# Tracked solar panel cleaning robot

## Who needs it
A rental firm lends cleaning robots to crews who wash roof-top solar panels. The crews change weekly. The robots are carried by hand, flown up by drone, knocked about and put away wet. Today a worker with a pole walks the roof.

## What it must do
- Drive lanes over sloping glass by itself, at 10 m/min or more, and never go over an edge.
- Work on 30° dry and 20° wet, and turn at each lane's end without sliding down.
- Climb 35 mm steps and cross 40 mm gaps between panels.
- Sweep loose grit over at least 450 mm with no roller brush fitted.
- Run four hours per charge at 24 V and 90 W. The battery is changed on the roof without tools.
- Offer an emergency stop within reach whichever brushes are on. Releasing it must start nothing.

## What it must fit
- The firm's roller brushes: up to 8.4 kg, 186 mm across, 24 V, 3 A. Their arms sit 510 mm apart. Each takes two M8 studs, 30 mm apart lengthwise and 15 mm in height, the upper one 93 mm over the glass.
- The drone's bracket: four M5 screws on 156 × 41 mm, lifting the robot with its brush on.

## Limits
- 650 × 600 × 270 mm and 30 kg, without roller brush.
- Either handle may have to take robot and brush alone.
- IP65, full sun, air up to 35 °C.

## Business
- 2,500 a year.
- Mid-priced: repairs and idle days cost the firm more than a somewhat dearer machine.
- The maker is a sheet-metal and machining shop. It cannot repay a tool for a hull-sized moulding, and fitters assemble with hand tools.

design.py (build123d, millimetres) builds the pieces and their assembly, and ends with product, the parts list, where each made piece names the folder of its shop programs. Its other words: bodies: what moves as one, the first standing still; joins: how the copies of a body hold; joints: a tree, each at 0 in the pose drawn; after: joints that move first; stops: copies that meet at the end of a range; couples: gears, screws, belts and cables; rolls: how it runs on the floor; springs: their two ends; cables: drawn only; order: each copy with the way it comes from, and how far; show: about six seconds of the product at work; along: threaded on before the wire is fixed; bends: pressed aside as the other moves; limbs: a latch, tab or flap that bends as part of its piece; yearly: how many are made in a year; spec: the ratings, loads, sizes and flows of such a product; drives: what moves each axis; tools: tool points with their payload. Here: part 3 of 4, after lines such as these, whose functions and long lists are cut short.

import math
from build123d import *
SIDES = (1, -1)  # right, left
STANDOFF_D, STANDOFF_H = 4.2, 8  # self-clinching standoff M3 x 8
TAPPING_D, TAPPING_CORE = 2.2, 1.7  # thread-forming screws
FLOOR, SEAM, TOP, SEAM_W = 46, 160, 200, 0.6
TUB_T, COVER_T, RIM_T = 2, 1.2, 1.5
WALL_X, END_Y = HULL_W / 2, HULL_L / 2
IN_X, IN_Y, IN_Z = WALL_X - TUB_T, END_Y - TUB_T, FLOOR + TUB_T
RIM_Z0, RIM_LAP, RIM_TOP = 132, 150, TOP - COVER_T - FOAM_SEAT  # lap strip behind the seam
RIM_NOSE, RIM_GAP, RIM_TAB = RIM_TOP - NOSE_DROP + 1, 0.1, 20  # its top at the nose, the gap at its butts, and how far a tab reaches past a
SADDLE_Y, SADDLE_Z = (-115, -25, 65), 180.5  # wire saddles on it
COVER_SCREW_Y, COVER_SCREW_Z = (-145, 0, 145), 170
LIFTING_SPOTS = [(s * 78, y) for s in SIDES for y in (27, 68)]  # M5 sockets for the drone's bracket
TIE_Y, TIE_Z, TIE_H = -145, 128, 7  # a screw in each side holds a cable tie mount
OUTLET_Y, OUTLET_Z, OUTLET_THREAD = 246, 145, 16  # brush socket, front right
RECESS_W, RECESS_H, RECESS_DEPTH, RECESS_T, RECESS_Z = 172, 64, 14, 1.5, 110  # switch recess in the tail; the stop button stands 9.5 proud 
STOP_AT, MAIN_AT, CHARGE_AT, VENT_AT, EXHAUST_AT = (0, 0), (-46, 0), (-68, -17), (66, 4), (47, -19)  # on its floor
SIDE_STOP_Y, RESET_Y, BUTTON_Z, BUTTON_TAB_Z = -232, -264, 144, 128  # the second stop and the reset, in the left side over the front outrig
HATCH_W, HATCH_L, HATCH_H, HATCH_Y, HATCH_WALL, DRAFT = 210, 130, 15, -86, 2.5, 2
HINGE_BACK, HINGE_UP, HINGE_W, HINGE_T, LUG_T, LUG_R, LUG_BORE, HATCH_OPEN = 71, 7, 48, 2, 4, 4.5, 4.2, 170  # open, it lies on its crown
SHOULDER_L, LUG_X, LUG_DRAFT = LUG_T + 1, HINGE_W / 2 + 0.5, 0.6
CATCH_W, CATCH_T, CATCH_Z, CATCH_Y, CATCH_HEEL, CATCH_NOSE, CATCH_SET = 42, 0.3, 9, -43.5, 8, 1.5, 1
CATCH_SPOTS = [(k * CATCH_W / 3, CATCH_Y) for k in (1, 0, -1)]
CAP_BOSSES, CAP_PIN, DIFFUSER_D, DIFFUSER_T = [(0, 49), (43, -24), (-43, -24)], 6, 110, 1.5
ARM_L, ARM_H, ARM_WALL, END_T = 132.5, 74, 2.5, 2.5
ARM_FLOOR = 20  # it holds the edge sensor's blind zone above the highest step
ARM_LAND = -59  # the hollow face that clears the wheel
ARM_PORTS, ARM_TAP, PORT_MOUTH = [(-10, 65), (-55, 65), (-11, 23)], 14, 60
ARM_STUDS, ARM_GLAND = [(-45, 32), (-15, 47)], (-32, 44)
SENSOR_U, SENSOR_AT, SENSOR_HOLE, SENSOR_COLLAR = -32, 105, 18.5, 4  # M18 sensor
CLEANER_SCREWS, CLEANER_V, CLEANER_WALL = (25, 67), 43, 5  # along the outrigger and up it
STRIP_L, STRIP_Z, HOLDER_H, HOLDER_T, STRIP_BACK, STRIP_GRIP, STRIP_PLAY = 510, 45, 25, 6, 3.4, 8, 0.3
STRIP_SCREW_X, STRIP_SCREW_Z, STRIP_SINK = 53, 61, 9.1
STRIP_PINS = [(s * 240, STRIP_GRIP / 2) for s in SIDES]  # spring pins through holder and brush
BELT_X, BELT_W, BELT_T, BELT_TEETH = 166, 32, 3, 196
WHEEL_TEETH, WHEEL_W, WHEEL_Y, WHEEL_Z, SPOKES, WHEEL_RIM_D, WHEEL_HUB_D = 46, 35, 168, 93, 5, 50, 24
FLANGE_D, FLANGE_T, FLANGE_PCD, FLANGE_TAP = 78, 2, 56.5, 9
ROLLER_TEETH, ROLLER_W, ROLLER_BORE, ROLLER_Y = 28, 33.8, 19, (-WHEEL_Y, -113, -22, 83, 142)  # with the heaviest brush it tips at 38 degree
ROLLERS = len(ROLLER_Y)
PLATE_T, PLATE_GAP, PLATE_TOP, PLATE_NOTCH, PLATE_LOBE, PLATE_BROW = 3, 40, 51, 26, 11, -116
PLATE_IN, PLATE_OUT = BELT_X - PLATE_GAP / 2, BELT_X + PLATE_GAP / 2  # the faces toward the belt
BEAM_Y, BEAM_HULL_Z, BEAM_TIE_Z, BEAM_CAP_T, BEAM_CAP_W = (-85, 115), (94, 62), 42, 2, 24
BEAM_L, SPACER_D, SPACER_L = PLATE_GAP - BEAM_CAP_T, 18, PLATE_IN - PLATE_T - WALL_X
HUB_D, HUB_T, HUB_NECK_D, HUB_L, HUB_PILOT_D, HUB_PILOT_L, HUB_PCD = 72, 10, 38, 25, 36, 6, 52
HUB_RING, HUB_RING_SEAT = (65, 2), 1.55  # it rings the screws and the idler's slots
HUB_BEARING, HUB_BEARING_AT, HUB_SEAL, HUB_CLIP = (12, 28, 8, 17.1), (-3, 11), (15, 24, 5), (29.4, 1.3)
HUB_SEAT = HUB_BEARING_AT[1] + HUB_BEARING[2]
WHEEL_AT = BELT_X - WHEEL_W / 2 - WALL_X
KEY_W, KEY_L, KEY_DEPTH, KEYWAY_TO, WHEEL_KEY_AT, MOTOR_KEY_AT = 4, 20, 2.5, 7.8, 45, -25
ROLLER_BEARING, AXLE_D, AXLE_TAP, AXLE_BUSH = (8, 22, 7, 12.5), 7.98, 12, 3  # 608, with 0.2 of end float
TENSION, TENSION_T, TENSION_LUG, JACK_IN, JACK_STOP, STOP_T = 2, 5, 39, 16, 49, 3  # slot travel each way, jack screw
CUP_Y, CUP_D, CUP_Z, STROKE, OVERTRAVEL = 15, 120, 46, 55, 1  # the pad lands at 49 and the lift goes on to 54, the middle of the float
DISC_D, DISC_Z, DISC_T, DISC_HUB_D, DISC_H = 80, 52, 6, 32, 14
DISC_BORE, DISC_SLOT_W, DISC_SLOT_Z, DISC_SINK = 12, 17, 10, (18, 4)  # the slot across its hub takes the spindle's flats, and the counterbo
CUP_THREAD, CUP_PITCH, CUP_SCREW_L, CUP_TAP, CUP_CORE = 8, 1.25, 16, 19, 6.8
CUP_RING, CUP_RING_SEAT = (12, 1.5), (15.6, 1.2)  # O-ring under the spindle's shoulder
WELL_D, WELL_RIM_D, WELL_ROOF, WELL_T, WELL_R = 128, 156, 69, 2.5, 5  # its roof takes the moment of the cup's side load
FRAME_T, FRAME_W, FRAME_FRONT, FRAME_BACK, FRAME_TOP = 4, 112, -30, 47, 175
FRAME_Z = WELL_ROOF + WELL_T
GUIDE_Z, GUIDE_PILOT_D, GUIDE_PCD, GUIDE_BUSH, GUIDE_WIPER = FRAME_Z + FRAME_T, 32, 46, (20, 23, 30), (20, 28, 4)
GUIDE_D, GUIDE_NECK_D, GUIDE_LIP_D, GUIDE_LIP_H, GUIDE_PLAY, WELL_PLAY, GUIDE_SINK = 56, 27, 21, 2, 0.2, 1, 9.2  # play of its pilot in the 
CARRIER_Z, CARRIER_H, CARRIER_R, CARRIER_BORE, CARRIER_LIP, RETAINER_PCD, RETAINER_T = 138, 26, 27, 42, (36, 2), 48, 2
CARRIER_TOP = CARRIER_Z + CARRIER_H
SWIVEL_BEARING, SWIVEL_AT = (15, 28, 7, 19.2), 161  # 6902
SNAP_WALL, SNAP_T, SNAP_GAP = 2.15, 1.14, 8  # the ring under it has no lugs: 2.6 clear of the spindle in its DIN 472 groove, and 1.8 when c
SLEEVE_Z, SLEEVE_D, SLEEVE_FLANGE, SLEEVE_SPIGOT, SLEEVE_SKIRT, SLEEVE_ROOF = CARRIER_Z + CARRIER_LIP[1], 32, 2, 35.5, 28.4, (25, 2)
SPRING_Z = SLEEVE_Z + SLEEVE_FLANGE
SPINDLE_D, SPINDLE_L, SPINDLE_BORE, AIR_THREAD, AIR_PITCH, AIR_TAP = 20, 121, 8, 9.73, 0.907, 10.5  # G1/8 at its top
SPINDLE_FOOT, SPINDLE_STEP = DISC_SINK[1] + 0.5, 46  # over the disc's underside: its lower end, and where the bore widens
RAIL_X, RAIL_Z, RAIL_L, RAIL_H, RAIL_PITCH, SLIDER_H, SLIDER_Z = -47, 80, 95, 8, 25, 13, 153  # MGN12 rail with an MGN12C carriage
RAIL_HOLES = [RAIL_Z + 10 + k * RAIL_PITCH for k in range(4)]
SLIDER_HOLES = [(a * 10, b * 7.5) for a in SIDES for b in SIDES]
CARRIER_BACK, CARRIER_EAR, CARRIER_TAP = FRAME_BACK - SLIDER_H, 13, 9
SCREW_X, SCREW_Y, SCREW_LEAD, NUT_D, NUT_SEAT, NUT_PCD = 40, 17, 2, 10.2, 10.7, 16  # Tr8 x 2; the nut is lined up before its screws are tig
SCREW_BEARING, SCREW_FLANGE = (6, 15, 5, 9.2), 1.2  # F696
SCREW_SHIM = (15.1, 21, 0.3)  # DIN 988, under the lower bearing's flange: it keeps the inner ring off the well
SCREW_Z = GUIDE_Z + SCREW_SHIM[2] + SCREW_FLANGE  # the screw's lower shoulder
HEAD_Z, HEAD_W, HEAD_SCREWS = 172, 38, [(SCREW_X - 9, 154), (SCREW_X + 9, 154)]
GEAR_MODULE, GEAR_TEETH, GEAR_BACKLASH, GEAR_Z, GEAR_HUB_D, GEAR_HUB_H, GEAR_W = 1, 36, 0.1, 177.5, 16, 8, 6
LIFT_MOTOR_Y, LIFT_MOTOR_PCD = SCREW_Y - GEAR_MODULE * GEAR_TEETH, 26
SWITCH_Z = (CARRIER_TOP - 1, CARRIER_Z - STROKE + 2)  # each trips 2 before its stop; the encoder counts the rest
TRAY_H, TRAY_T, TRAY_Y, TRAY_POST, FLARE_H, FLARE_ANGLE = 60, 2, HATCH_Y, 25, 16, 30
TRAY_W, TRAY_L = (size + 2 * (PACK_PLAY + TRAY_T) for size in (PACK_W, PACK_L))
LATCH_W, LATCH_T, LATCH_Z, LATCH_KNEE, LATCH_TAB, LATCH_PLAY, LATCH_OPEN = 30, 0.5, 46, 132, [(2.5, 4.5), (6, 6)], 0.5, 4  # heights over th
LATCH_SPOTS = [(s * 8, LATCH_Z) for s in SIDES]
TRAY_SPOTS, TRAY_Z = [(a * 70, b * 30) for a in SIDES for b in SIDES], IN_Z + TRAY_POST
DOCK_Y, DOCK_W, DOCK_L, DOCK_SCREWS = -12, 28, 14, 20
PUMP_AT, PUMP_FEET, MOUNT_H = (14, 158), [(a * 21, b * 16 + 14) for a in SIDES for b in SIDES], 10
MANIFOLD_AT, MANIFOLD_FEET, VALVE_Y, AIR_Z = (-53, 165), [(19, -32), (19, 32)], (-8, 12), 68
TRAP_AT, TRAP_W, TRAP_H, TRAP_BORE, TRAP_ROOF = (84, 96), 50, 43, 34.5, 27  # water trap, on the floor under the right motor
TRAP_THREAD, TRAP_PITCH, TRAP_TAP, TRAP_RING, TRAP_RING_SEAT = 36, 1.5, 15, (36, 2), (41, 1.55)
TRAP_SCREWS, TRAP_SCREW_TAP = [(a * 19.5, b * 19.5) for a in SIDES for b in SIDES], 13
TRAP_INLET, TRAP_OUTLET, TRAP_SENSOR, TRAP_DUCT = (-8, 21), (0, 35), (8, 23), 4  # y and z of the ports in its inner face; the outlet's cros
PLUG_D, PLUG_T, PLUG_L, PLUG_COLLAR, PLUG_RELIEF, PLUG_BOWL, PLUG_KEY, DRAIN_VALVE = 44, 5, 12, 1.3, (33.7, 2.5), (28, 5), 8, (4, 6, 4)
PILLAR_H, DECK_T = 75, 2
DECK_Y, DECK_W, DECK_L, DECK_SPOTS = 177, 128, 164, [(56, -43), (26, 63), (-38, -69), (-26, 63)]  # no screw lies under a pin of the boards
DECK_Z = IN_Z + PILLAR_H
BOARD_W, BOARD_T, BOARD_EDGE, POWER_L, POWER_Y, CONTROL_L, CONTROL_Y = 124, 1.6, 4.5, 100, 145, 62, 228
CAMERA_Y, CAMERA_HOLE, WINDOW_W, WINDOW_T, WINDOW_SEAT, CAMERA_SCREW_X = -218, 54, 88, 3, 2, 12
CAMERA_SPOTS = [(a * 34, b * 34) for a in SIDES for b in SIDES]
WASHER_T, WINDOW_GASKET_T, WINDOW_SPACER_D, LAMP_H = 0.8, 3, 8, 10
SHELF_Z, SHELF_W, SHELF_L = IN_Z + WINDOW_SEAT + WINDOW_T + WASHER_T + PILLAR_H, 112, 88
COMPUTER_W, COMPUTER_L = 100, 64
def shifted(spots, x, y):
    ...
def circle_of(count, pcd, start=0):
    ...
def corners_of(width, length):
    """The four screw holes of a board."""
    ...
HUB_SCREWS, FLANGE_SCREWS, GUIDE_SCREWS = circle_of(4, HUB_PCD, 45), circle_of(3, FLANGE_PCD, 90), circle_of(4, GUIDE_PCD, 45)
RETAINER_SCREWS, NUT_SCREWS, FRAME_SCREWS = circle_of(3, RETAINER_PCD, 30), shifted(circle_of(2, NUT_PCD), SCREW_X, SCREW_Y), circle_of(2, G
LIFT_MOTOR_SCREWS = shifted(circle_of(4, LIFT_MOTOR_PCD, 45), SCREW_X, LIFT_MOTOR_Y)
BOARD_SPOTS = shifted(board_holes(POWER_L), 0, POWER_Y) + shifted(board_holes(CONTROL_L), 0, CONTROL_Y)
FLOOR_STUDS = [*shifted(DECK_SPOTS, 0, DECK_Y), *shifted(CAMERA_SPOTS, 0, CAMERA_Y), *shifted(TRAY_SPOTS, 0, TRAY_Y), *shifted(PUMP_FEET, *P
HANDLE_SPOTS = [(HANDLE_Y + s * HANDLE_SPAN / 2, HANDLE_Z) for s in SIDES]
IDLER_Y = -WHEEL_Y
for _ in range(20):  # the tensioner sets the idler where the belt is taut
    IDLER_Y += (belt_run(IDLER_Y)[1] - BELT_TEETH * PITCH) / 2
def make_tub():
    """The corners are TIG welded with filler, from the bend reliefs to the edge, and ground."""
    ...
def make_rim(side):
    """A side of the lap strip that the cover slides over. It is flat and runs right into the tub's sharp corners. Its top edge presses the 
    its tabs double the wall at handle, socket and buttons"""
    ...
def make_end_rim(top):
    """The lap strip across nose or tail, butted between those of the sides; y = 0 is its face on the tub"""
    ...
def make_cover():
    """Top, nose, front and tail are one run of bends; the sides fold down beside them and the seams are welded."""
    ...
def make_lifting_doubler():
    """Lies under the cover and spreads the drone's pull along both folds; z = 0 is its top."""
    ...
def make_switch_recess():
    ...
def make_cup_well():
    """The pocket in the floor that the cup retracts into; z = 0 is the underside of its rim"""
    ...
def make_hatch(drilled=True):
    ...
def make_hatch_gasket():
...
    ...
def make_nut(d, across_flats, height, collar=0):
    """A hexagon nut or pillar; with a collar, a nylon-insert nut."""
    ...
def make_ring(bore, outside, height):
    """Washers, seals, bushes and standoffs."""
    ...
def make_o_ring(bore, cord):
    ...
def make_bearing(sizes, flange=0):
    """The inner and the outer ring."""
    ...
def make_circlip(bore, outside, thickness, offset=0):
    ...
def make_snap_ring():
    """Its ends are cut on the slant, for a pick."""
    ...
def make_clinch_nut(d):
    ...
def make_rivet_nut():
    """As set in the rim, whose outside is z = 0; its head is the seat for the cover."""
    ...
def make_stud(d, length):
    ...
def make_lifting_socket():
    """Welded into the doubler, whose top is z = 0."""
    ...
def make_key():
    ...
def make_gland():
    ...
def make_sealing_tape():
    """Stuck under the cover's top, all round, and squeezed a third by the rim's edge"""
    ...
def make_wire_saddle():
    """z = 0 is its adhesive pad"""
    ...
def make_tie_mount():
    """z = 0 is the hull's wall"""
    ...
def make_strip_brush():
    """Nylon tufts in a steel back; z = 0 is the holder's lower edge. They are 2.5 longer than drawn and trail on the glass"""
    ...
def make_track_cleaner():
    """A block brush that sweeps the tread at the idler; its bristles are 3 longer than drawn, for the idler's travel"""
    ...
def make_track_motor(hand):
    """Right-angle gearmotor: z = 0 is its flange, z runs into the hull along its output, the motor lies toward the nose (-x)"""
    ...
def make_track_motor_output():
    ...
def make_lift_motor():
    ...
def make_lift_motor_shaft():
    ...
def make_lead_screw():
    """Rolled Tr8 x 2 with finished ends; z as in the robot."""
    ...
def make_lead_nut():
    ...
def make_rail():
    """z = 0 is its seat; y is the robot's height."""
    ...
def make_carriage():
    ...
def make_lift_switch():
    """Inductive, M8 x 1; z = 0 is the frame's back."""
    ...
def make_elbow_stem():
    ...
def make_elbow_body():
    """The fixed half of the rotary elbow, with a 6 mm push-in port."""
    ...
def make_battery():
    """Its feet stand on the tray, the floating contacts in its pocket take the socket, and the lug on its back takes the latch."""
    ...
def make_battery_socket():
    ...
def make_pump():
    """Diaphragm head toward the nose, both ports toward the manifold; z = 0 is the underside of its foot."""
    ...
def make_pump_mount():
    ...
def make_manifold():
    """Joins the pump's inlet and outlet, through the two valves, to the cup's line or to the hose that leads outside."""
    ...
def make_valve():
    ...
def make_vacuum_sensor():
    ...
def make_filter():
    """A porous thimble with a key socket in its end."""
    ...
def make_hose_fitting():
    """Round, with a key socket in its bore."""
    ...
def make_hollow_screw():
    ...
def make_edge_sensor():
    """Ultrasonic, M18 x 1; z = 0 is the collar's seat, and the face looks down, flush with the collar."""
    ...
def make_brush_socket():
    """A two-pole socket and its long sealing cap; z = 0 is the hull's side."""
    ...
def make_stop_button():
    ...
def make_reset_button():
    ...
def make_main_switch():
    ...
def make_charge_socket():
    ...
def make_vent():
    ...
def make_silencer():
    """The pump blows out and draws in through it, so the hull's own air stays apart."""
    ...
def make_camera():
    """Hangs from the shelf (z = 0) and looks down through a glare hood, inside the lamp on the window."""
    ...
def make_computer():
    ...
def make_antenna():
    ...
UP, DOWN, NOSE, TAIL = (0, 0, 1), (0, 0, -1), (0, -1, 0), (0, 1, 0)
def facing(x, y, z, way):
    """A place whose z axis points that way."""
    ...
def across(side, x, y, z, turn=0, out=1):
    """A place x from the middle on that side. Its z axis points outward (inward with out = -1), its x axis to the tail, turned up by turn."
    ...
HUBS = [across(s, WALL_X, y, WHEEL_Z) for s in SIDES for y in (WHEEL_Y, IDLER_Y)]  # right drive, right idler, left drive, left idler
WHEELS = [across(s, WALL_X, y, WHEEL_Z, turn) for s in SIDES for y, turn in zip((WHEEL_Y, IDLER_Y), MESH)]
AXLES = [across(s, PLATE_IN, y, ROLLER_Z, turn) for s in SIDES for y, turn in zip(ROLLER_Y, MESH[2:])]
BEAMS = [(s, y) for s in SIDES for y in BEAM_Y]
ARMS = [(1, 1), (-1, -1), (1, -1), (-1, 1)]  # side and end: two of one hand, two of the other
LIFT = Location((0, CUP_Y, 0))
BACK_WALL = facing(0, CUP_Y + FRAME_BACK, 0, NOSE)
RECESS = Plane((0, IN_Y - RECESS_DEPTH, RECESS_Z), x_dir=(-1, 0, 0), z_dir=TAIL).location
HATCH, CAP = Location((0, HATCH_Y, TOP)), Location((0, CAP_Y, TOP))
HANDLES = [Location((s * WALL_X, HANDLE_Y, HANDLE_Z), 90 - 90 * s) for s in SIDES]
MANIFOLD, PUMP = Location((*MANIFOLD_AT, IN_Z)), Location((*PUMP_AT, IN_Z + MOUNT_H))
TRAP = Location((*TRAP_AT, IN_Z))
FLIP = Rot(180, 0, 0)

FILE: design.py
GEARS = [LIFT * Location((SCREW_X, SCREW_Y, 0)), LIFT * Location((SCREW_X, LIFT_MOTOR_Y, 0), 180 / GEAR_TEETH)]  # on the lead screw, on the motor
ROLLER_AT = (PLATE_GAP - ROLLER_W) / 2
BOARD_Z, LAMP_Z = DECK_Z + STANDOFF_H, IN_Z + WINDOW_SEAT + WINDOW_T


def on_arm(side, end, u, v, out, way=1):
    return across(side, WALL_X + out, end * (END_Y + u), FLOOR + v, out=way)


def arm_place(side, end, out=0):
    return Plane((side * (WALL_X + out), end * END_Y, FLOOR), x_dir=(0, end, 0), z_dir=(end, 0, 0)).location


def trap_port(port, out=0):
    return TRAP * facing(-TRAP_W / 2 - out, *port, (-1, 0, 0))


def sensor_place(side, end, up=0):
    return Location((side * (WALL_X + SENSOR_AT), end * (END_Y + SENSOR_U), FLOOR + ARM_FLOOR + up))


if __name__ == "__main__":
    button = {size: make_button_screw(*size) for size in [(3, 6), (3, 8), (3, 10), (4, 8), (4, 12), (5, 12), (6, 55)]}
    cap_screw = {size: make_cap_screw(*size) for size in [(3, 8), (3, 16), (4, 8), (5, 25), (6, 75)]}
    hub_inner, hub_outer = make_bearing(HUB_BEARING)
    road_inner, road_outer = make_bearing(ROLLER_BEARING)
    swivel_inner, swivel_outer = make_bearing(SWIVEL_BEARING)
    screw_inner, screw_outer = make_bearing(SCREW_BEARING, SCREW_FLANGE)
    tapping, frame_screw, latch_stud, tie_mount = make_tapping_screw(TAPPING_D, 6.5), make_countersunk_screw(10), make_stud(3, 8), make_tie_mount()
    clinch4, clinch6, rivet_nut, standoff = make_clinch_nut(4), make_clinch_nut(6), make_rivet_nut(), make_ring(3, STANDOFF_D, STANDOFF_H)
    nut3, nut4, nut5, nut6, nut12 = make_nut(3, 5.5, 2.4, 1.6), make_nut(4, 7, 3.2, 1.8), make_nut(5, 8, 4.7), make_nut(6, 10, 5.2, 1.8), make_nut(12, 18, 10.8)
    thin8, thin12, thin16, thin18, thin22 = make_nut(8, 13, 4), make_nut(12, 18, 6), make_nut(16, 24, 8), make_nut(18, 24, 4), make_nut(22, 26, 4)
    floor_stud, brush_stud, lifting_socket, gland = make_stud(4, 10), make_stud(8, 20), make_lifting_socket(), make_gland()
    camera_stud, pump_stud, strip_pin, saddle = make_stud(4, 15), make_stud(4, 6), make_ring(1.2, 2, HOLDER_T), make_wire_saddle()
    hub_bolt, hub_washer, hub_ring, window_spacer = make_hexagon_bolt(5, 20), make_ring(5.7, 10, 1), make_o_ring(*HUB_RING), make_ring(4.3, WINDOW_SPACER_D, WINDOW_SEAT)
    arm_bolt, arm_washer = make_hexagon_bolt(4, 12), make_ring(4.5, 7, 1)
    pillar, post, washer4, washer12 = make_nut(4, 7, PILLAR_H), make_nut(4, 7, TRAY_POST), make_ring(4.3, 9, WASHER_T), make_ring(13, 37, 3)
    housing, drive_shaft, idler_shaft, sleeve = make_hub_housing(), make_wheel_shaft(True), make_wheel_shaft(False), make_seal_sleeve()
    hub_clip, hub_seal, key, wheel_washer = make_circlip(25.2, HUB_CLIP[0], 1.2, 0.6), make_ring(*HUB_SEAL), make_key(), make_ring(5.5, 18, 2)
    wheel, flange, belt, quill = make_wheel(), make_flange_ring(), make_belt(), make_track_motor_output()
    tension_plate, tension_stop, cleaner = make_tension_plate(), make_tension_stop(), make_track_cleaner()
    road_wheel, road_axle, road_bush, axle_stud = make_road_wheel(), make_road_axle(), make_ring(8.1, 12, AXLE_BUSH), make_set_screw(5, 25)
    inner_plate, outer_plate, beam, beam_cap, spacer = make_track_plate(True), make_track_plate(False), make_track_beam(), make_beam_cap(), make_beam_spacer()
    arm, other_arm, end_plate, tail_plate, edge_sensor, sunk_screw = make_outrigger(), make_outrigger(-1), make_end_plate(), make_end_plate(False), make_edge_sensor(), make_countersunk_screw(12)
    bail, grip, brush_socket, hinge_bracket, shoulder_screw = make_handle_bail(), make_grip(), make_brush_socket(), make_hinge_bracket(), make_shoulder_screw()
    gear, gear_screw, lift_switch, pump_mount, valve = make_lift_gear(), make_set_screw(4, 5), make_lift_switch(), make_pump_mount(), make_valve()
    stop_button, hose_fitting = make_stop_button(), make_hose_fitting()
    hub_seats = [w * Pos(Z=z) for w in WHEELS for z in HUB_BEARING_AT]
    road_seats = [a * Pos(Z=z) for a in AXLES for z in (ROLLER_AT, ROLLER_AT + ROLLER_W - ROLLER_BEARING[2])]
    screw_seats = [GEARS[0] * Pos(Z=SCREW_Z - SCREW_BEARING[2]), GEARS[0] * Pos(Z=HEAD_Z - SCREW_FLANGE + SCREW_BEARING[2]) * FLIP]
    swivel_seat, elbow_seat = LIFT * Pos(Z=SWIVEL_AT), LIFT * Pos(Z=DISC_Z + SPINDLE_L)
    flange_faces = [w * place for w in WHEELS for place in (Pos(Z=WHEEL_AT) * Rot(0, 180, 0), Pos(Z=WHEEL_AT + WHEEL_W))]
    computer_spots = shifted(corners_of(COMPUTER_W, COMPUTER_L), 0, CAMERA_Y)
    assembly = Compound(children=[
        Location() * make_tub(),  # Tub-1
        Location() * make_rim(1),  # Right rim-1
        Location() * make_rim(-1),  # Left rim-1
        Pos(Y=-IN_Y) * make_end_rim(RIM_NOSE),  # Nose rim-1
        Location((0, IN_Y), 180) * make_end_rim(RIM_TOP),  # Tail rim-1
        LIFT * Pos(Z=IN_Z) * make_cup_well(),  # Cup well-1
        RECESS * make_switch_recess(),  # Switch recess-1
        *[across(s, IN_X, IDLER_Y + JACK_STOP, WHEEL_Z, out=-1) * tension_stop for s in SIDES],  # Tension stop

        *[Pos(x, y, FLOOR) * floor_stud for x, y in FLOOR_STUDS[:4] + FLOOR_STUDS[8:12] + FLOOR_STUDS[16:]],  # Floor stud
        *[Pos(x, y, FLOOR) * pump_stud for x, y in FLOOR_STUDS[12:16]],  # Pump stud
        *[Pos(x, y, FLOOR) * camera_stud for x, y in FLOOR_STUDS[4:8]],  # Window stud
        *[across(s, IN_X, y, z, out=-1) * clinch6 for s, y in BEAMS for z in BEAM_HULL_Z],  # Beam clinch nut
        *[across(s, IN_X, y, COVER_SCREW_Z) * rivet_nut for s in SIDES for y in COVER_SCREW_Y],  # Rim rivet nut
        *[across(s, IN_X - RIM_T, y, SADDLE_Z, out=-1) * saddle for s in SIDES for y in SADDLE_Y],  # Wire saddle
        *[across(s, IN_X, TIE_Y, TIE_Z, out=-1) * tie_mount for s in SIDES],  # Tie mount
        *[across(s, WALL_X, TIE_Y, TIE_Z) * button[4, 8] for s in SIDES],  # Tie mount screw
        *[facing(s * STRIP_SCREW_X, -IN_Y, STRIP_SCREW_Z, TAIL) * clinch4 for s in SIDES],  # Nose clinch nut
        # wheel hubs and drives
        *[h * housing for h in HUBS],  # Hub housing
        *[w * drive_shaft for w in WHEELS[::2]],  # Drive shaft
        *[w * idler_shaft for w in WHEELS[1::2]],  # Idler shaft
        *[p * hub_inner for p in hub_seats],  # Hub bearing inner
        *[p * hub_outer for p in hub_seats],  # Hub bearing outer
        *[h * Pos(Z=HUB_BEARING_AT[0] - 1.2) * hub_clip for h in HUBS],  # Hub circlip
        *[w * Pos(Z=HUB_SEAT) * sleeve for w in WHEELS],  # Seal sleeve
        *[h * Pos(Z=HUB_L - HUB_SEAL[2]) * hub_seal for h in HUBS],  # Hub seal
        *[h * Pos(Z=HUB_RING_SEAT / 2) * hub_ring for h in HUBS],  # Hub O-ring
        *[h * Pos(x, y, HUB_T) * hub_washer for h in HUBS for x, y in HUB_SCREWS],  # Hub washer
        *[h * Pos(x, y, HUB_T + 1) * hub_bolt for h in HUBS for x, y in HUB_SCREWS],  # Hub screw
        *[w * Pos(Z=WHEEL_KEY_AT) * key for w in WHEELS],  # Wheel key
        *[w * Pos(Z=MOTOR_KEY_AT) * key for w in WHEELS[::2]],  # Motor key
        across(1, IN_X, WHEEL_Y, WHEEL_Z, 180, -1) * make_track_motor(-1),  # Right track motor-1
        across(-1, IN_X, WHEEL_Y, WHEEL_Z, 0, -1) * make_track_motor(1),  # Left track motor-1
        WHEELS[0] * Pos(Z=-TUB_T - 42) * quill,  # Right motor output-1
        WHEELS[2] * Pos(Z=-TUB_T - 42) * quill,  # Left motor output-1
        *[across(s, IN_X, IDLER_Y, WHEEL_Z, out=-1) * tension_plate for s in SIDES],  # Tension plate
        *[facing(s * (IN_X - JACK_IN), IDLER_Y + JACK_STOP - 25, WHEEL_Z, NOSE) * cap_screw[5, 25] for s in SIDES],  # Jack screw
        *[facing(s * (IN_X - JACK_IN), IDLER_Y + TENSION_LUG - TENSION_T, WHEEL_Z, NOSE) * nut5 for s in SIDES],  # Jack nut
        *[w * Pos(Z=WHEEL_AT) * wheel for w in WHEELS],  # Wheel
        *[p * flange for p in flange_faces],  # Flange ring
        *[p * Pos(x, y, FLANGE_T) * button[3, 8] for p in flange_faces for x, y in FLANGE_SCREWS],  # Flange screw
        *[w * Pos(Z=WHEEL_AT + WHEEL_W) * wheel_washer for w in WHEELS],  # Wheel washer
        *[w * Pos(Z=WHEEL_AT + WHEEL_W + 2) * button[5, 12] for w in WHEELS],  # Wheel screw
        *[across(1, s * BELT_X, 0, 0) * belt for s in SIDES],  # Track belt
        # road wheel frames
        *[across(1, s * (PLATE_IN - PLATE_T / 2) - PLATE_T / 2, 0, 0) * inner_plate for s in SIDES],  # Inner track plate
        *[across(1, s * (PLATE_OUT + PLATE_T / 2) - PLATE_T / 2, 0, 0) * outer_plate for s in SIDES],  # Outer track plate
        *[across(s, PLATE_IN, y, BEAM_TIE_Z, 90 - 90 * s) * beam for s, y in BEAMS],  # Track beam
        *[across(s, PLATE_IN + BEAM_L, y, BEAM_TIE_Z, 90 - 90 * s) * beam_cap for s, y in BEAMS],  # Beam cap
        *[across(s, WALL_X, y, z) * spacer for s, y in BEAMS for z in BEAM_HULL_Z],  # Beam spacer
        *[across(s, PLATE_OUT, y, z) * cap_screw[6, 75] for s, y in BEAMS for z in BEAM_HULL_Z],  # Beam bolt
        *[across(s, PLATE_OUT + PLATE_T, y, BEAM_TIE_Z) * button[6, 55] for s, y in BEAMS],  # Tie bolt
        *[across(s, PLATE_IN - PLATE_T, y, BEAM_TIE_Z, out=-1) * nut6 for s, y in BEAMS],  # Tie nut
        *[a * Pos(Z=ROLLER_AT) * road_wheel for a in AXLES],  # Road wheel
        *[p * road_inner for p in road_seats],  # Road bearing inner
        *[p * road_outer for p in road_seats],  # Road bearing outer
        *[a * road_axle for a in AXLES],  # Road axle
        *[a * Pos(Z=z) * road_bush for a in AXLES for z in (ROLLER_AT - AXLE_BUSH, ROLLER_AT + ROLLER_W)],  # Axle bush
        *[a * Pos(Z=-PLATE_T) * FLIP * button[5, 12] for a in AXLES],  # Inner axle screw
        *[a * Pos(Z=PLATE_GAP + PLATE_T) * button[5, 12] for a in AXLES[:ROLLERS - 1] + AXLES[ROLLERS:-1]],  # Outer axle screw
        *[a * Pos(Z=PLATE_GAP + 16) * axle_stud for a in AXLES[ROLLERS - 1::ROLLERS]],  # Axle stud
        *[a * Pos(Z=PLATE_GAP + PLATE_T) * nut5 for a in AXLES[ROLLERS - 1::ROLLERS]],  # Axle nut
        # outriggers and strip brush
        *[arm_place(s, e) * arm for s, e in ARMS[:2]],  # Outrigger
        *[arm_place(s, e) * other_arm for s, e in ARMS[2:]],  # Mirrored outrigger
        *[arm_place(s, e, ARM_L + END_T * (s != e)) * end_plate for s, e in ARMS[1:3]],  # End plate
        *[arm_place(s, e, ARM_L + END_T * (s != e)) * tail_plate for s, e in ARMS[::3]],  # Tail plate
        *[on_arm(s, e, u, v, ARM_L) * brush_stud for s, e in ARMS[1:3] for u, v in ARM_STUDS],  # Brush stud
        *[on_arm(s, e, u, v, ARM_L + END_T) * button[4, 12] for s, e in ARMS for u, v in ARM_PORTS],  # End plate screw
        *[on_arm(s, e, u, v, -TUB_T, -1) * arm_washer for s, e in ARMS for u, v in ARM_PORTS],  # Outrigger washer
        *[on_arm(s, e, u, v, -TUB_T - 1, -1) * arm_bolt for s, e in ARMS for u, v in ARM_PORTS],  # Outrigger screw
        *[on_arm(s, e, *ARM_GLAND, 0) * gland for s, e in ARMS],  # Gland
        *[on_arm(s, e, *ARM_GLAND, -TUB_T, -1) * thin12 for s, e in ARMS],  # Gland nut
        *[sensor_place(s, e) * edge_sensor for s, e in ARMS],  # Edge sensor
        *[sensor_place(s, e, 3) * thin18 for s, e in ARMS],  # Sensor nut
        *[facing(s * BELT_X, -END_Y - ARM_LAND, FLOOR + CLEANER_V, TAIL) * cleaner for s in SIDES],  # Track cleaner
        *[facing(s * (WALL_X + x), 5 - END_Y - ARM_LAND, FLOOR + CLEANER_V, TAIL) * button[3, 10] for s in SIDES for x in CLEANER_SCREWS],  # Cleaner screw
        Pos(0, -END_Y, STRIP_Z) * make_strip_holder(),  # Strip holder-1
        Pos(0, -END_Y - HOLDER_T / 2, STRIP_Z) * make_strip_brush(),  # Strip brush-1
        *[facing(s * STRIP_SCREW_X, -END_Y - HOLDER_T + 0.07, STRIP_SCREW_Z, NOSE) * sunk_screw for s in SIDES],  # Strip screw
        *[facing(x, -END_Y, STRIP_Z + z, NOSE) * strip_pin for x, z in STRIP_PINS],  # Strip pin
        # handles, sockets and switches
        *[h * bail for h in HANDLES],  # Handle bail
        *[h * GRIP_PLANE.location * grip for h in HANDLES],  # Grip
        *[across(s, WALL_X, y, z) * thin12 for s in SIDES for y, z in HANDLE_SPOTS],  # Handle collar nut
        *[across(s, IN_X - RIM_T, y, z, out=-1) * washer12 for s in SIDES for y, z in HANDLE_SPOTS],  # Handle washer
        *[across(s, IN_X - RIM_T - 3, y, z, out=-1) * nut12 for s in SIDES for y, z in HANDLE_SPOTS],  # Handle nut
        across(1, WALL_X, -OUTLET_Y, OUTLET_Z) * brush_socket,  # Brush socket-1
        across(1, IN_X - RIM_T, -OUTLET_Y, OUTLET_Z, out=-1) * thin16,  # Socket nut-1
        RECESS * Pos(*STOP_AT, RECESS_T) * stop_button,  # Stop button-1
        across(-1, WALL_X, SIDE_STOP_Y, BUTTON_Z) * stop_button,  # Stop button-2
        RECESS * Pos(*MAIN_AT, RECESS_T) * make_main_switch(),  # Main switch-1
        across(-1, WALL_X, RESET_Y, BUTTON_Z) * make_reset_button(),  # Reset button-1
        RECESS * Pos(*EXHAUST_AT, RECESS_T) * make_silencer(),  # Silencer-1
        RECESS * Pos(*CHARGE_AT, RECESS_T) * make_charge_socket(),  # Charge socket-1
        RECESS * Pos(*VENT_AT, RECESS_T) * make_vent(),  # Vent-1
        *[p * thin22 for p in (*(RECESS * Pos(*spot) * FLIP for spot in (STOP_AT, MAIN_AT)), across(-1, IN_X - RIM_T, SIDE_STOP_Y, BUTTON_Z, out=-1))],  # Switch nut
        *[p * thin12 for p in (*(RECESS * Pos(*spot) * FLIP for spot in (CHARGE_AT, VENT_AT, EXHAUST_AT)), across(-1, IN_X - RIM_T, RESET_Y, BUTTON_Z, out=-1))],  # Panel nut
        # suction pivot
        LIFT * Pos(Z=FRAME_Z) * make_lift_frame(),  # Lift frame-1
        LIFT * Pos(Z=GUIDE_Z) * make_spindle_guide(),  # Spindle guide-1
        LIFT * Pos(Z=GUIDE_Z + BUSH_LOW) * make_ring(*GUIDE_BUSH),  # Guide bush-1
        LIFT * Pos(Z=GUIDE_Z + GUIDE_LOW) * make_ring(*GUIDE_WIPER),  # Wiper-1
        *[LIFT * Pos(x, y, WELL_ROOF) * FLIP * button[4, 12] for x, y in GUIDE_SCREWS],  # Guide screw
        *[LIFT * Pos(x, y, FRAME_Z + GUIDE_SINK / 2 - 4.48) * FLIP * frame_screw for x, y in FRAME_SCREWS],  # Frame screw
        BACK_WALL * Pos(X=RAIL_X) * make_rail(),  # Rail-1
        BACK_WALL * Pos(RAIL_X, SLIDER_Z) * make_carriage(),  # Carriage-1
        *[BACK_WALL * Pos(RAIL_X, z, RAIL_H - 4.5) * cap_screw[3, 8] for z in RAIL_HOLES],  # Rail screw
        *[BACK_WALL * Pos(0, z, -FRAME_T) * FLIP * lift_switch for z in SWITCH_Z],  # Lift switch
        *[BACK_WALL * Pos(0, z, -FRAME_T) * FLIP * thin8 for z in SWITCH_Z],  # Lift switch nut
        LIFT * Pos(Z=CARRIER_Z) * make_carrier(),  # Carrier-1
        *[BACK_WALL * Pos(x, z, SLIDER_H + CARRIER_EAR) * cap_screw[3, 16] for x, z in shifted(SLIDER_HOLES, RAIL_X, SLIDER_Z)],  # Carrier screw
        LIFT * Pos(Z=SLEEVE_Z) * make_swivel_sleeve(),  # Swivel sleeve-1
        LIFT * Pos(Z=SPRING_Z) * make_float_spring(),  # Float spring-1
        swivel_seat * Pos(Z=-SNAP_T) * make_snap_ring(),  # Sleeve circlip-1
        swivel_seat * swivel_inner,  # Swivel bearing inner-1
        swivel_seat * swivel_outer,  # Swivel bearing outer-1
        LIFT * Pos(Z=CARRIER_TOP) * make_retainer(),  # Retainer-1
        *[LIFT * Pos(x, y, CARRIER_TOP + RETAINER_T) * button[3, 8] for x, y in RETAINER_SCREWS],  # Retainer screw
        LIFT * Pos(Z=DISC_Z) * make_spindle(),  # Spindle-1
        LIFT * Pos(Z=DISC_Z + SPINDLE_CLIP) * make_circlip(SPINDLE_GROOVE[0], 19, 1),  # Spindle circlip-1
        LIFT * Pos(Z=DISC_Z) * make_cup_disc(),  # Cup disc-1
        LIFT * Pos(Z=DISC_Z + DISC_SLOT_Z - CUP_RING_SEAT[1] / 2) * make_o_ring(*CUP_RING),  # Cup O-ring-1
        LIFT * Pos(Z=CUP_Z) * make_suction_cup(),  # Suction cup-1
        LIFT * Pos(Z=DISC_Z + DISC_SINK[1]) * FLIP * make_hollow_screw(),  # Cup screw-1
        elbow_seat * make_elbow_stem(),  # Elbow stem-1
        elbow_seat * Rot(0, 0, 180) * make_elbow_body(),  # Elbow body-1
        GEARS[0] * make_lead_screw(),  # Lead screw-1
        GEARS[0] * Pos(Z=CARRIER_TOP) * make_lead_nut(),  # Lead nut-1
        *[LIFT * Pos(x, y, CARRIER_TOP + 3.5) * button[3, 8] for x, y in NUT_SCREWS],  # Lead nut screw
        *[p * screw_inner for p in screw_seats],  # Screw bearing inner
        *[p * screw_outer for p in screw_seats],  # Screw bearing outer
        GEARS[0] * Pos(Z=GUIDE_Z) * make_ring(*SCREW_SHIM),  # Shim ring-1
        LIFT * Pos(Z=HEAD_Z) * make_lift_head(),  # Lift head-1
        *[BACK_WALL * Pos(x, z, -FRAME_T) * FLIP * cap_screw[4, 8] for x, z in HEAD_SCREWS],  # Head screw
        LIFT * Pos(SCREW_X, LIFT_MOTOR_Y, HEAD_Z) * make_lift_motor(),  # Lift motor-1
        GEARS[1] * Pos(Z=HEAD_Z) * make_lift_motor_shaft(),  # Lift motor shaft-1
        *[LIFT * Pos(x, y, HEAD_Z + FRAME_T) * button[3, 8] for x, y in LIFT_MOTOR_SCREWS],  # Lift motor screw
        *[g * Pos(Z=GEAR_Z) * gear for g in GEARS],  # Lift gear
        *[g * facing(7.5, 0, GEAR_Z + GEAR_HUB_H / 2, (1, 0, 0)) * gear_screw for g in GEARS],  # Gear set screw
        # air
        *[Pos(x, y, IN_Z) * pump_mount for x, y in shifted(PUMP_FEET, *PUMP_AT)],  # Pump mount
        PUMP * make_pump(),  # Vacuum pump-1
        *[PUMP * Pos(x, y, 2.5) * nut4 for x, y in PUMP_FEET],  # Pump nut
        MANIFOLD * make_manifold(),  # Manifold-1
        *[MANIFOLD * Pos(x, y, 3) * nut4 for x, y in MANIFOLD_FEET],  # Manifold nut
        *[MANIFOLD * Pos(0, y, 30) * valve for y in VALVE_Y],  # Valve
        *[MANIFOLD * Pos(s * 8, y, 40) * cap_screw[3, 16] for y in VALVE_Y for s in SIDES],  # Valve screw
        TRAP * make_trap_body(),  # Trap body-1
        *[TRAP * Pos(x, y, -TUB_T) * FLIP * button[4, 12] for x, y in TRAP_SCREWS],  # Trap screw
        *[trap_port(port) * hose_fitting for port in (TRAP_INLET, TRAP_OUTLET)],  # Hose fitting
        trap_port(TRAP_SENSOR) * make_vacuum_sensor(),  # Vacuum sensor-1
        TRAP * Pos(Z=TRAP_ROOF) * FLIP * make_filter(),  # Filter-1
        TRAP * Pos(Z=TRAP_RING_SEAT[1] / 2) * make_o_ring(*TRAP_RING),  # Trap O-ring-1
        TRAP * make_trap_plug(),  # Trap plug-1
        TRAP * make_ring(*DRAIN_VALVE),  # Drain valve-1
        # battery, camera and boards
        *[Pos(x, y, IN_Z) * post for x, y in shifted(TRAY_SPOTS, 0, TRAY_Y)],  # Tray post
        Pos(0, TRAY_Y, TRAY_Z) * make_battery_tray(),  # Battery tray-1
        *[Pos(x, y, TRAY_Z + TRAY_T) * button[4, 8] for x, y in shifted(TRAY_SPOTS, 0, TRAY_Y)],  # Tray screw
        Pos(0, TRAY_Y + DOCK_Y, TRAY_Z) * make_battery_socket(),  # Battery socket-1
        *[Pos(s * DOCK_SCREWS, TRAY_Y + DOCK_Y, TRAY_Z + TRAY_T) * button[3, 6] for s in SIDES],  # Battery socket screw
        Pos(0, TRAY_Y + TRAY_L / 2, TRAY_Z) * make_battery_latch(),  # Battery latch-1
        *[facing(x, TRAY_Y + TRAY_L / 2 - TRAY_T, TRAY_Z + z, TAIL) * latch_stud for x, z in LATCH_SPOTS],  # Latch stud
        *[facing(x, TRAY_Y + TRAY_L / 2 + LATCH_T, TRAY_Z + z, TAIL) * nut3 for x, z in LATCH_SPOTS],  # Latch nut
        Pos(0, TRAY_Y, TRAY_Z + TRAY_T) * make_battery(),  # Battery-1
        Pos(0, CAMERA_Y, IN_Z) * make_window_gasket(),  # Window gasket-1
        *[Pos(x, y, IN_Z) * window_spacer for x, y in shifted(CAMERA_SPOTS, 0, CAMERA_Y)],  # Window spacer
        Pos(0, CAMERA_Y, IN_Z + WINDOW_SEAT) * make_window(),  # Window-1
        *[Pos(x, y, SHELF_Z - PILLAR_H - WASHER_T) * washer4 for x, y in shifted(CAMERA_SPOTS, 0, CAMERA_Y)],  # Window washer
        *[Pos(x, y, z - PILLAR_H) * pillar for z, spots in ((DECK_Z, FLOOR_STUDS[:4]), (SHELF_Z, FLOOR_STUDS[4:8])) for x, y in spots],  # Pillar
        *[Pos(x, y, z + DECK_T) * button[4, 8] for z, spots in ((DECK_Z, FLOOR_STUDS[:4]), (SHELF_Z, FLOOR_STUDS[4:8])) for x, y in spots],  # Pillar screw
        Pos(0, DECK_Y, DECK_Z) * make_board_deck(),  # Board deck-1
        Pos(0, CAMERA_Y, SHELF_Z) * make_camera_shelf(),  # Camera shelf-1
        *[Pos(x, y, z) * standoff for z, spots in ((DECK_Z, BOARD_SPOTS), (SHELF_Z, computer_spots)) for x, y in spots],  # Standoff
        *[Pos(x, y, z + STANDOFF_H + BOARD_T) * button[3, 6] for z, spots in ((DECK_Z, BOARD_SPOTS), (SHELF_Z, computer_spots)) for x, y in spots],  # Board screw
        Pos(0, POWER_Y, BOARD_Z) * make_board(POWER_L),  # Power board-1
        Pos(0, CONTROL_Y, BOARD_Z) * make_board(CONTROL_L),  # Control board-1
        Pos(0, CAMERA_Y, SHELF_Z + STANDOFF_H) * make_computer(),  # Vision computer-1
        Pos(0, CAMERA_Y, SHELF_Z) * make_camera(),  # Camera-1
        *[Pos(s * CAMERA_SCREW_X, CAMERA_Y, SHELF_Z + DECK_T) * button[3, 6] for s in SIDES],  # Camera screw
        Pos(0, CAMERA_Y, LAMP_Z) * make_ring(26, 50, LAMP_H),  # Camera lamp-1
        # cover
        Location() * make_sealing_tape(),  # Sealing tape-1
        Location() * make_cover(),  # Cover-1
        *[across(s, WALL_X, y, COVER_SCREW_Z) * button[4, 12] for s in SIDES for y in COVER_SCREW_Y],  # Cover screw
        Pos(Z=TOP - COVER_T) * make_lifting_doubler(),  # Lifting doubler-1
        *[Pos(x, y, TOP - COVER_T) * lifting_socket for x, y in LIFTING_SPOTS],  # Lifting socket
        *[HATCH * Location((s * HINGE_W / 2, HINGE_BACK), 90 - 90 * s) * hinge_bracket for s in SIDES],  # Hinge bracket
        HATCH * make_hatch_gasket(),  # Hatch gasket-1
        HATCH * make_hatch(),  # Hatch-1
        *[across(s, HINGE_W / 2 + SHOULDER_L, HATCH_Y + HINGE_BACK, TOP + HINGE_UP) * shoulder_screw for s in SIDES],  # Hinge screw
        *[across(s, HINGE_W / 2 - HINGE_T, HATCH_Y + HINGE_BACK, TOP + HINGE_UP, out=-1) * nut3 for s in SIDES],  # Hinge nut
        HATCH * make_catch_spring(),  # Catch spring-1
        *[HATCH * Pos(x, y, CATCH_Z - CATCH_T) * FLIP * tapping for x, y in CATCH_SPOTS],  # Catch screw
        CAP * make_antenna(),  # Antenna-1
        CAP * make_ring(58, 78, 3),  # Status lamp-1
        CAP * make_cap_gasket(),  # Cap gasket-1
        CAP * make_cap(),  # Cap-1
        CAP * make_diffuser(),  # Diffuser-1
        *[CAP * Pos(x, y, -COVER_T) * FLIP * tapping for x, y in CAP_BOSSES],  # Cap screw
    ])


# ---------------------------------------------------------------- the product
def copies(name, first, last=None):
    return [f"{name}-{k}" for k in range(first, (last or first) + 1)]


def share(name, k, each=1):
    """The k-th set of copies, counted from 0."""
    return copies(name, k * each + 1, (k + 1) * each)


def made(folder, material, finish, **more):
    return {"folder": folder, "material": material, "finish": finish, **more}


def unit(name, finish, grams, *threads, **more):
    return {"bought": name, "finish": finish, "grams": grams, **({"threads": list(threads)} if threads else {}), **more}

def thread(male, d, pitch, start, end, spot=(0, 0)):
    return {"male": male, "d": d, "pitch": pitch, "from": [*spot, start], "to": [*spot, end]}


def put(what, way, travel):
    return {"put": what, "from": list(way), "travel": travel}


def put_inside(what, way, travel):
    """Down into the hull, then along to its seat."""
    return {"put": what, "path": [[v * travel for v in way], [0, 0, 180]]}


def group(name, first, *steps):
    return {"group": name, "steps": [{"put": first}, *steps]}


def bearing(name, k):
    return [f"{name} bearing inner-{k}", f"{name} bearing outer-{k}"]


def pairs(names, other, how):
    return [[name, other, how] for name in names]


STAINLESS, ALLOY, SHEET, EXTRUDED, TURNED, STEEL = "stainless steel 304", "aluminium 6061-T6", "aluminium 5052-H32", "aluminium 6063-T6", "stainless steel 303", "mild steel S235"
ACETAL = "acetal (POM)"
BRIGHT, BLACK, RUBBER = "stainless steel", "black plastic", "black rubber"
TRACK_MOTOR = "right-angle spur and bevel gear motor 24 V 40 W, 60:1, with Hall encoder and spring-applied brake 0.3 N m, 24 V 5 W"
ROAD_BEARING = "stainless ball bearing 608-2RS, sealed on both sides"
LIFT_MOTOR = "planetary gear motor 24 V 15 W, 450 rpm, with Hall encoder"
# Machine screws and the handles' inner nuts are set with thread-locker, which also seals the threads that pass the hull; the handles' collar nuts, the lift's foot, the water trap and their screws
# are bedded in flange sealant. Neither is drawn
STANDARD = {
    "ORING 65x2": ["Hub O-ring"], "ORING 12x1.5": ["Cup O-ring"], "ORING 36x2": ["Trap O-ring"], "ISO4017 M5x20": ["Hub screw"], "TAPPING 2.2x6.5": ["Cap screw", "Catch screw"], "STUD M4x6": ["Pump stud"],
    "STUD M4x10": ["Floor stud"], "STUD M4x15": ["Window stud"], "STUD M8x20": ["Brush stud"], "STANDOFF M3x8": ["Standoff"], "GLAND M12": ["Gland"],
    "CLINCH M4": ["Nose clinch nut"], "CLINCH M6": ["Beam clinch nut"], "STUD M3x8": ["Latch stud"], "ISO10642 M4x10": ["Frame screw"],
    "BEARING 6001": ["Hub bearing inner", "Hub bearing outer"], "BEARING 6902": ["Swivel bearing inner", "Swivel bearing outer"],
    "ISO4762 M3x8": ["Rail screw"], "ISO4762 M3x16": ["Carrier screw", "Valve screw"], "ISO4762 M4x8": ["Head screw"], "ISO4017 M4x12": ["Outrigger screw"],
    "ISO4762 M5x25": ["Jack screw"], "ISO4762 M6x75": ["Beam bolt"], "ISO10642 M4x12": ["Strip screw"], "ISO4026 M4x5": ["Gear set screw"], "ROD M5x25": ["Axle stud"],
    "ISO7380 M3x6": ["Board screw", "Camera screw", "Battery socket screw"], "ISO7380 M3x8": ["Flange screw", "Retainer screw", "Lift motor screw", "Lead nut screw"], "ISO7380 M3x10": ["Cleaner screw"],
    "ISO7380 M4x8": ["Tray screw", "Pillar screw", "Tie mount screw"], "ISO7380 M4x12": ["Cover screw", "End plate screw", "Guide screw", "Trap screw"],
    "ISO7380 M5x12": ["Wheel screw", "Inner axle screw", "Outer axle screw"], "ISO7380 M6x55": ["Tie bolt"],
    "ISO4032 M5": ["Jack nut", "Axle nut"], "ISO4035 M12": ["Handle collar nut"], "ISO4035 M8x1": ["Lift switch nut"], "ISO4035 M12x1.5": ["Gland nut", "Panel nut"], "ISO4035 M16x1.5": ["Socket nut"],
    "ISO10511 M3": ["Hinge nut", "Latch nut"], "ISO10511 M4": ["Pump nut", "Manifold nut"], "ISO7040 M6": ["Tie nut"], "ISO4032 M12": ["Handle nut"], "ISO7089 M4": ["Window washer"],
}
GRADES = {**dict.fromkeys(("ISO", "ROD", "TAP"), {"finish": BRIGHT, "material": STAINLESS}), "ORI": {"finish": RUBBER, "material": "rubber NBR"},
          **dict.fromkeys(("STU", "CLI"), {"finish": BRIGHT, "material": "stainless steel 420"})}  # hardened, to clinch into stainless sheet
PIECES = {
    "Tub": made("tub", STAINLESS, BRIGHT), "Right rim": made("right_rim", STAINLESS, BRIGHT), "Left rim": made("left_rim", STAINLESS, BRIGHT),
    "Nose rim": made("nose_rim", STAINLESS, BRIGHT), "Tail rim": made("tail_rim", STAINLESS, BRIGHT),
    "Cup well": made("cup_well", STAINLESS, BRIGHT), "Switch recess": made("switch_recess", STAINLESS, BRIGHT), "Tension stop": made("tension_stop", STAINLESS, BRIGHT),
    "Cover": made("cover", STAINLESS, "white paint"), "Lifting doubler": made("lifting_doubler", STAINLESS, BRIGHT), "Hinge bracket": made("hinge_bracket", STAINLESS, "white paint"), "Hatch": made("hatch", "ASA", "#c9cacc plastic"),
    "Hatch gasket": made("hatch_gasket", "foam", RUBBER), "Catch spring": made("catch_spring", "stainless spring steel 301", BRIGHT, flexible=True),
    "Cap": made("cap", "PC", "#3634a0 plastic"), "Diffuser": made("diffuser", "PC", "white plastic"), "Cap gasket": made("cap_gasket", "foam", RUBBER),
    "Handle bail": made("handle_bail", STAINLESS, BRIGHT), "Grip": made("grip", "rubber EPDM", RUBBER),
    "Outrigger": made("outrigger", EXTRUDED, "aluminium"), "Mirrored outrigger": made("mirrored_outrigger", EXTRUDED, "aluminium"),
    "End plate": made("end_plate", STAINLESS, BRIGHT), "Tail plate": made("tail_plate", STAINLESS, BRIGHT), "Strip holder": made("strip_holder", EXTRUDED, "aluminium"),
    "Hub housing": made("hub_housing", ALLOY, "aluminium"), "Drive shaft": made("drive_shaft", TURNED, BRIGHT), "Idler shaft": made("idler_shaft", TURNED, BRIGHT),
    "Seal sleeve": made("seal_sleeve", TURNED, BRIGHT), "Tension plate": made("tension_plate", STEEL, "zinc steel"),
    "Wheel": made("wheel", EXTRUDED, "aluminium"), "Flange ring": made("flange_ring", SHEET, "aluminium"),
    "Inner track plate": made("inner_track_plate", SHEET, "aluminium"), "Outer track plate": made("outer_track_plate", SHEET, "aluminium"),
    "Track beam": made("track_beam", EXTRUDED, "aluminium"), "Beam cap": made("beam_cap", STAINLESS, BRIGHT), "Beam spacer": made("beam_spacer", ALLOY, "aluminium"),
    "Road wheel": made("road_wheel", EXTRUDED, "aluminium"), "Road axle": made("road_axle", TURNED, BRIGHT, threads=[thread(False, 5, 0.8, 0, AXLE_TAP), thread(False, 5, 0.8, PLATE_GAP, PLATE_GAP - AXLE_TAP)]),
    "Lift frame": made("lift_frame", STEEL, "zinc steel", threads=[{"male": False, "d": 8, "pitch": 1, "from": [0, FRAME_BACK + FRAME_T, z - FRAME_Z], "to": [0, FRAME_BACK, z - FRAME_Z]} for z in SWITCH_Z]),
    "Lift head": made("lift_head", STEEL, "zinc steel"), "Carrier": made("carrier", ALLOY, "aluminium"),
    "Swivel sleeve": made("swivel_sleeve", ALLOY, "aluminium"), "Float spring": made("float_spring", STAINLESS, BRIGHT),
    "Retainer": made("retainer", STAINLESS, BRIGHT), "Spindle guide": made("spindle_guide", ALLOY, "aluminium"), "Spindle": made("spindle", TURNED, BRIGHT, threads=[thread(False, CUP_THREAD, CUP_PITCH, SPINDLE_FOOT, SPINDLE_FOOT + CUP_TAP), thread(False, AIR_THREAD, AIR_PITCH, SPINDLE_L, SPINDLE_L - AIR_TAP)]),
    "Cup disc": made("cup_disc", ALLOY, "aluminium"), "Suction cup": made("suction_cup", "silicone", "dark grey rubber"), "Lift gear": made("lift_gear", "brass C360", "brass"),
    "Trap body": made("trap_body", ALLOY, "aluminium", threads=[thread(False, TRAP_THREAD, TRAP_PITCH, TRAP_RING_SEAT[1], TRAP_TAP)]),
    "Trap plug": made("trap_plug", ACETAL, BLACK, threads=[thread(True, TRAP_THREAD, TRAP_PITCH, PLUG_L, PLUG_COLLAR + PLUG_RELIEF[1])]),
    "Battery tray": made("battery_tray", SHEET, "aluminium"), "Battery latch": made("battery_latch", "stainless spring steel 301", BRIGHT, flexible=True), "Board deck": made("board_deck", SHEET, "aluminium"),
    "Camera shelf": made("camera_shelf", SHEET, "aluminium"), "Window": made("window", "acrylic", "clear"), "Window gasket": made("window_gasket", "foam", RUBBER),
    "Power board": made("power_board", "FR4", "green plastic"), "Control board": made("control_board", "FR4", "green plastic"),
    **{name: {"bought": size, **GRADES.get(size[:3], {})} for size, names in STANDARD.items() for name in names},
    **{f"{side} track motor": unit(TRACK_MOTOR, "dark grey paint", 1600, *[thread(False, 5, 0.8, 0, 12, spot) for spot in HUB_SCREWS]) for side in ("Right", "Left")},
    **{f"{side} motor output": unit(TRACK_MOTOR, "steel", 55) for side in ("Right", "Left")},
    "Track belt": unit("timing belt 32 T5/980, polyurethane on aramid cords, with a notched K6 guide rib and a 2 mm natural rubber tread", RUBBER, 150, material="rubber"),
    "Road bearing inner": unit(ROAD_BEARING, BRIGHT, 4), "Road bearing outer": unit(ROAD_BEARING, BRIGHT, 8),
    "Hub circlip": unit("DIN 472 circlip 28 x 1.2", "blackened steel", 2, flexible=True), "Spindle circlip": unit("DIN 471 circlip 15 x 1", "blackened steel", 1, flexible=True),
    "Sleeve circlip": unit("constant-section snap ring without lugs for a 28 bore, 2.15 x 1.14, stainless", BRIGHT, 2, flexible=True),
    "Cup screw": unit("hollow screw M8 x 16 for suction plates, bore 4, stainless, with locking patch", BRIGHT, 11, thread(True, CUP_THREAD, CUP_PITCH, 0, -CUP_SCREW_L), material=STAINLESS),
    "Hub seal": unit("radial lip seal 15 x 24 x 5, NBR", RUBBER, 3, material="rubber NBR"), "Wiper": unit("rod wiper seal 20 x 28 x 4, NBR in a steel case", RUBBER, 2, material="rubber NBR"),
    "Wheel key": unit("DIN 6885 key 4 x 4 x 20", "steel", 2), "Motor key": unit("DIN 6885 key 4 x 4 x 20", "steel", 2),
    "Wheel washer": unit("DIN 440 washer M5, stainless", BRIGHT, 4), "Axle bush": unit("spacer ring 8.1 x 12 x 3, stainless", BRIGHT, 1.5),
    "Hub washer": unit("bonded sealing washer M5, stainless", BRIGHT, 0.4), "Outrigger washer": unit("bonded sealing washer M4, stainless", BRIGHT, 0.2),
    "Handle washer": unit("ISO 7093 washer M12, stainless", BRIGHT, 22), "Window spacer": unit("spacer ring 4.3 x 8 x 2, stainless", BRIGHT, 0.6),
    "Rim rivet nut": unit("closed-end rivet nut M4, flat head, stainless", BRIGHT, 2, thread(False, 4, 0.7, -3.5, -11.5), material=STAINLESS, set=True),
    "Wire saddle": unit("self-adhesive wire saddle 19 x 27", "white plastic", 2, material="PA6"), "Tie mount": unit("cable tie mount, aluminium, tapped M4", "aluminium", 1.5, thread(False, 4, 0.7, 0, TIE_H)),
    "Track cleaner": unit("block brush 52 x 14, nylon bristles", BLACK, 6), "Strip brush": unit("strip brush 510 long, nylon 0.2 in a 3.4 back, trim 47.5", BLACK, 85),
    "Edge sensor": unit("short ultrasonic sensor M18, 24 V, NPN normally open, 20 to 250 mm, IP67, with M8 plug", BLACK, 28, thread(True, 18, 1, 0, 32)), "Sensor nut": unit("ring nut M18 x 1", "nickel", 6, thread(False, 18, 1, 0, 4)),
    "Brush socket": unit("panel socket M16, 2-pole, 24 V 10 A, IP67, with sealing cap", BLACK, 35, thread(True, 16, 1.5, 0, -14)),
    "Stop button": unit("emergency stop button 22 mm with 40 mm head, latching, 1 NC, 24 V 5 A, IP65", "red plastic", 40, thread(True, 22, 1, 0, -12)),
    "Reset button": unit("push button M12, momentary, 1 NO, 24 V 2 A, IP67", BRIGHT, 10, thread(True, 12, 1.5, 0, -10)),
    "Silencer": unit("sintered bulkhead silencer M12 x 1.5 with sealing ring, 6 mm push-in", "bronze", 12, thread(True, 12, 1.5, 0, -9)),
    "Main switch": unit("latching push switch 22 mm, 24 V 25 A, IP67", BRIGHT, 35, thread(True, 22, 1, 0, -12)), "Switch nut": unit("panel nut M22 x 1", "nickel", 5, thread(False, 22, 1, 0, 4)),
    "Charge socket": unit("charge socket M12, 2-pole, 29.4 V 5 A, IP67, with cap", BLACK, 12, thread(True, 12, 1.5, 0, -10)), "Vent": unit("membrane vent M12 x 1.5", BLACK, 3, thread(True, 12, 1.5, 0, -9)),
    "Guide bush": unit("polymer plain bush 20 x 23 x 30", "beige plastic", 4, material="acetal (POM)"),
    "Rail": unit("linear guide MGN12C, rail 95 long", "steel", 62), "Carriage": unit("linear guide MGN12C, rail 95 long", "steel", 34, *[thread(False, 3, 0.5, SLIDER_H, SLIDER_H - 3.5, spot) for spot in SLIDER_HOLES]),
    "Lift switch": unit("inductive proximity switch M8, 24 V, NPN, 3 mm on all metals", "nickel", 10, thread(True, 8, 1, -15.5, 12)),
    "Elbow stem": unit("rotary push-in elbow G1/8, 6 mm tube", "nickel", 12, thread(True, AIR_THREAD, AIR_PITCH, 0, -7)), "Elbow body": unit("rotary push-in elbow G1/8, 6 mm tube", BLACK, 8),
    "Lead screw": unit("lead screw Tr8 x 2 with flange nut", BRIGHT, 36), "Lead nut": unit("lead screw Tr8 x 2 with flange nut", "bronze", 12),
    "Screw bearing inner": unit("flanged ball bearing F696-2RS", "steel", 1.4), "Screw bearing outer": unit("flanged ball bearing F696-2RS", "steel", 2.9),
    "Shim ring": unit("DIN 988 shim ring 15 x 21 x 0.3", "steel", 0.4),
    "Lift motor": unit(LIFT_MOTOR, "steel", 260, *[thread(False, 3, 0.5, 0, -6, spot) for spot in circle_of(4, LIFT_MOTOR_PCD, 45)]), "Lift motor shaft": unit(LIFT_MOTOR, "steel", 6),
    "Pump mount": unit("rubber mount 15 x 10, M4 female and male", RUBBER, 6, thread(False, 4, 0.7, 0, 4.5), thread(True, 4, 0.7, MOUNT_H, MOUNT_H + 10)),
    "Vacuum pump": unit("diaphragm vacuum pump 24 V 10 W, 8 l/min, -80 kPa", BLACK, 230), "Valve": unit("3/2 solenoid valve 24 V 2 W", BLACK, 35),
    "Manifold": unit("two-station valve manifold with piped exhaust", "aluminium", 140, *[thread(False, 3, 0.5, 30, 22, (s * 8, y)) for y in VALVE_Y for s in SIDES]),
    "Vacuum sensor": unit("vacuum sensor M5 for wet air, 5 V, 0 to -100 kPa", BLACK, 8, thread(True, 5, 0.8, 0, -5)),
    "Filter": unit("filter element G1/8, water-repellent sintered PTFE, 10 micron", "white plastic", 6, thread(True, AIR_THREAD, AIR_PITCH, 0, -5.5)),
    "Hose fitting": unit("push-in fitting G1/8 with sealing ring, 6 mm tube", "nickel", 9, thread(True, AIR_THREAD, AIR_PITCH, 0, -5.5)),
    "Drain valve": unit("duckbill check valve cartridge 6 x 4, opens at 0.2 kPa", BLACK, 0.2),
    "Tray post": unit("hexagon pillar M4 x 25, female both ends", "nickel", 6, thread(False, 4, 0.7, 0, TRAY_POST)), "Pillar": unit("hexagon pillar M4 x 75, aluminium, female both ends", "aluminium", 8, thread(False, 4, 0.7, 0, PILLAR_H)),
    "Battery": unit("lithium battery pack 24 V 18 Ah with protection board, thermistor, floating contacts and latch lug", "dark grey plastic", 2800),
    "Battery socket": unit("keyed blind-mate battery socket 24 V 30 A, two poles and two thermistor contacts", "yellow plastic", 18, *[thread(False, 3, 0.5, 0, -4, (s * DOCK_SCREWS, 0)) for s in SIDES]),
    "Vision computer": unit("single-board computer with wireless and IMU, 5 V 8 W", "green paint", 110), "Camera lamp": unit("self-adhesive LED ring lamp 5 V 2 W", "white plastic", 20),
    "Camera": unit("USB camera 5 V 1 W with glare hood", BLACK, 45, *[thread(False, 3, 0.5, 0, -6, (s * CAMERA_SCREW_X, 0)) for s in SIDES]),
    "Antenna": unit("self-adhesive 4G and Wi-Fi antenna, 50 across", BLACK, 12), "Status lamp": unit("self-adhesive LED ring 5 V 0.5 W", "white plastic", 8),
    "Strip pin": unit("ISO 8752 spring pin 2 x 6, stainless", BRIGHT, 0.1),
    "Sealing tape": unit("self-adhesive EPDM foam tape 8 x 6", RUBBER, 12, material="foam"),
    "Lifting socket": unit("closed weld nut M5, stainless", "blackened steel", 7, thread(False, 5, 0.8, 0, -10), material=STAINLESS),
    "Hinge screw": unit("shoulder screw 4 x 5, M3", BRIGHT, 1.6, thread(True, 3, 0.5, -SHOULDER_L, -SHOULDER_L - 7)),
}

HANDS = ("right", "left")
WHEEL_NAMES = [f"{hand} {what}" for hand in HANDS for what in ("track", "idler")]
ROAD_NAMES = [f"{hand} road wheel {k}" for hand in HANDS for k in range(1, ROLLERS + 1)]
SHAFTS = ["Drive shaft-1", "Idler shaft-1", "Drive shaft-2", "Idler shaft-2"]
OUTPUTS = [["Motor key-1", "Right motor output-1"], [], ["Motor key-2", "Left motor output-1"], []]
ARM_NAMES = [*copies("Outrigger", 1, 2), *copies("Mirrored outrigger", 1, 2)]
TUB_STUDS = [*copies("Floor stud", 1, 10), *copies("Window stud", 1, 4), *copies("Pump stud", 1, 4)]
BODIES = {
    "hull": ["Tub-1"],
    **{name: [SHAFTS[k], *OUTPUTS[k], *share("Hub bearing inner", k, 2), *share("Flange ring", k, 2), *share("Flange screw", k, 6),
              *(f"{piece}-{k + 1}" for piece in ("Seal sleeve", "Wheel key", "Wheel", "Wheel washer", "Wheel screw"))] for k, name in enumerate(WHEEL_NAMES)},
    **{name: [*share("Road wheel", k), *share("Road bearing outer", k, 2)] for k, name in enumerate(ROAD_NAMES)},
    "carrier": ["Carrier-1", "Carriage-1", "Float spring-1", "Retainer-1", "Lead nut-1", *copies("Carrier screw", 1, 4), *copies("Retainer screw", 1, 3), *copies("Lead nut screw", 1, 2)],
    "sleeve": ["Swivel sleeve-1", "Swivel bearing outer-1", "Sleeve circlip-1", "Elbow body-1"],
    "cup": ["Spindle-1", "Swivel bearing inner-1", "Spindle circlip-1", "Cup disc-1", "Cup O-ring-1", "Suction cup-1", "Cup screw-1", "Elbow stem-1"],
    "lead screw": ["Lead screw-1", "Lift gear-1", "Gear set screw-1", *copies("Screw bearing inner", 1, 2)],
    "lift motor": ["Lift motor shaft-1", "Lift gear-2", "Gear set screw-2"],
    "hatch": ["Hatch-1", "Catch spring-1", *copies("Catch screw", 1, 3)],
    "battery": ["Battery-1"],
}
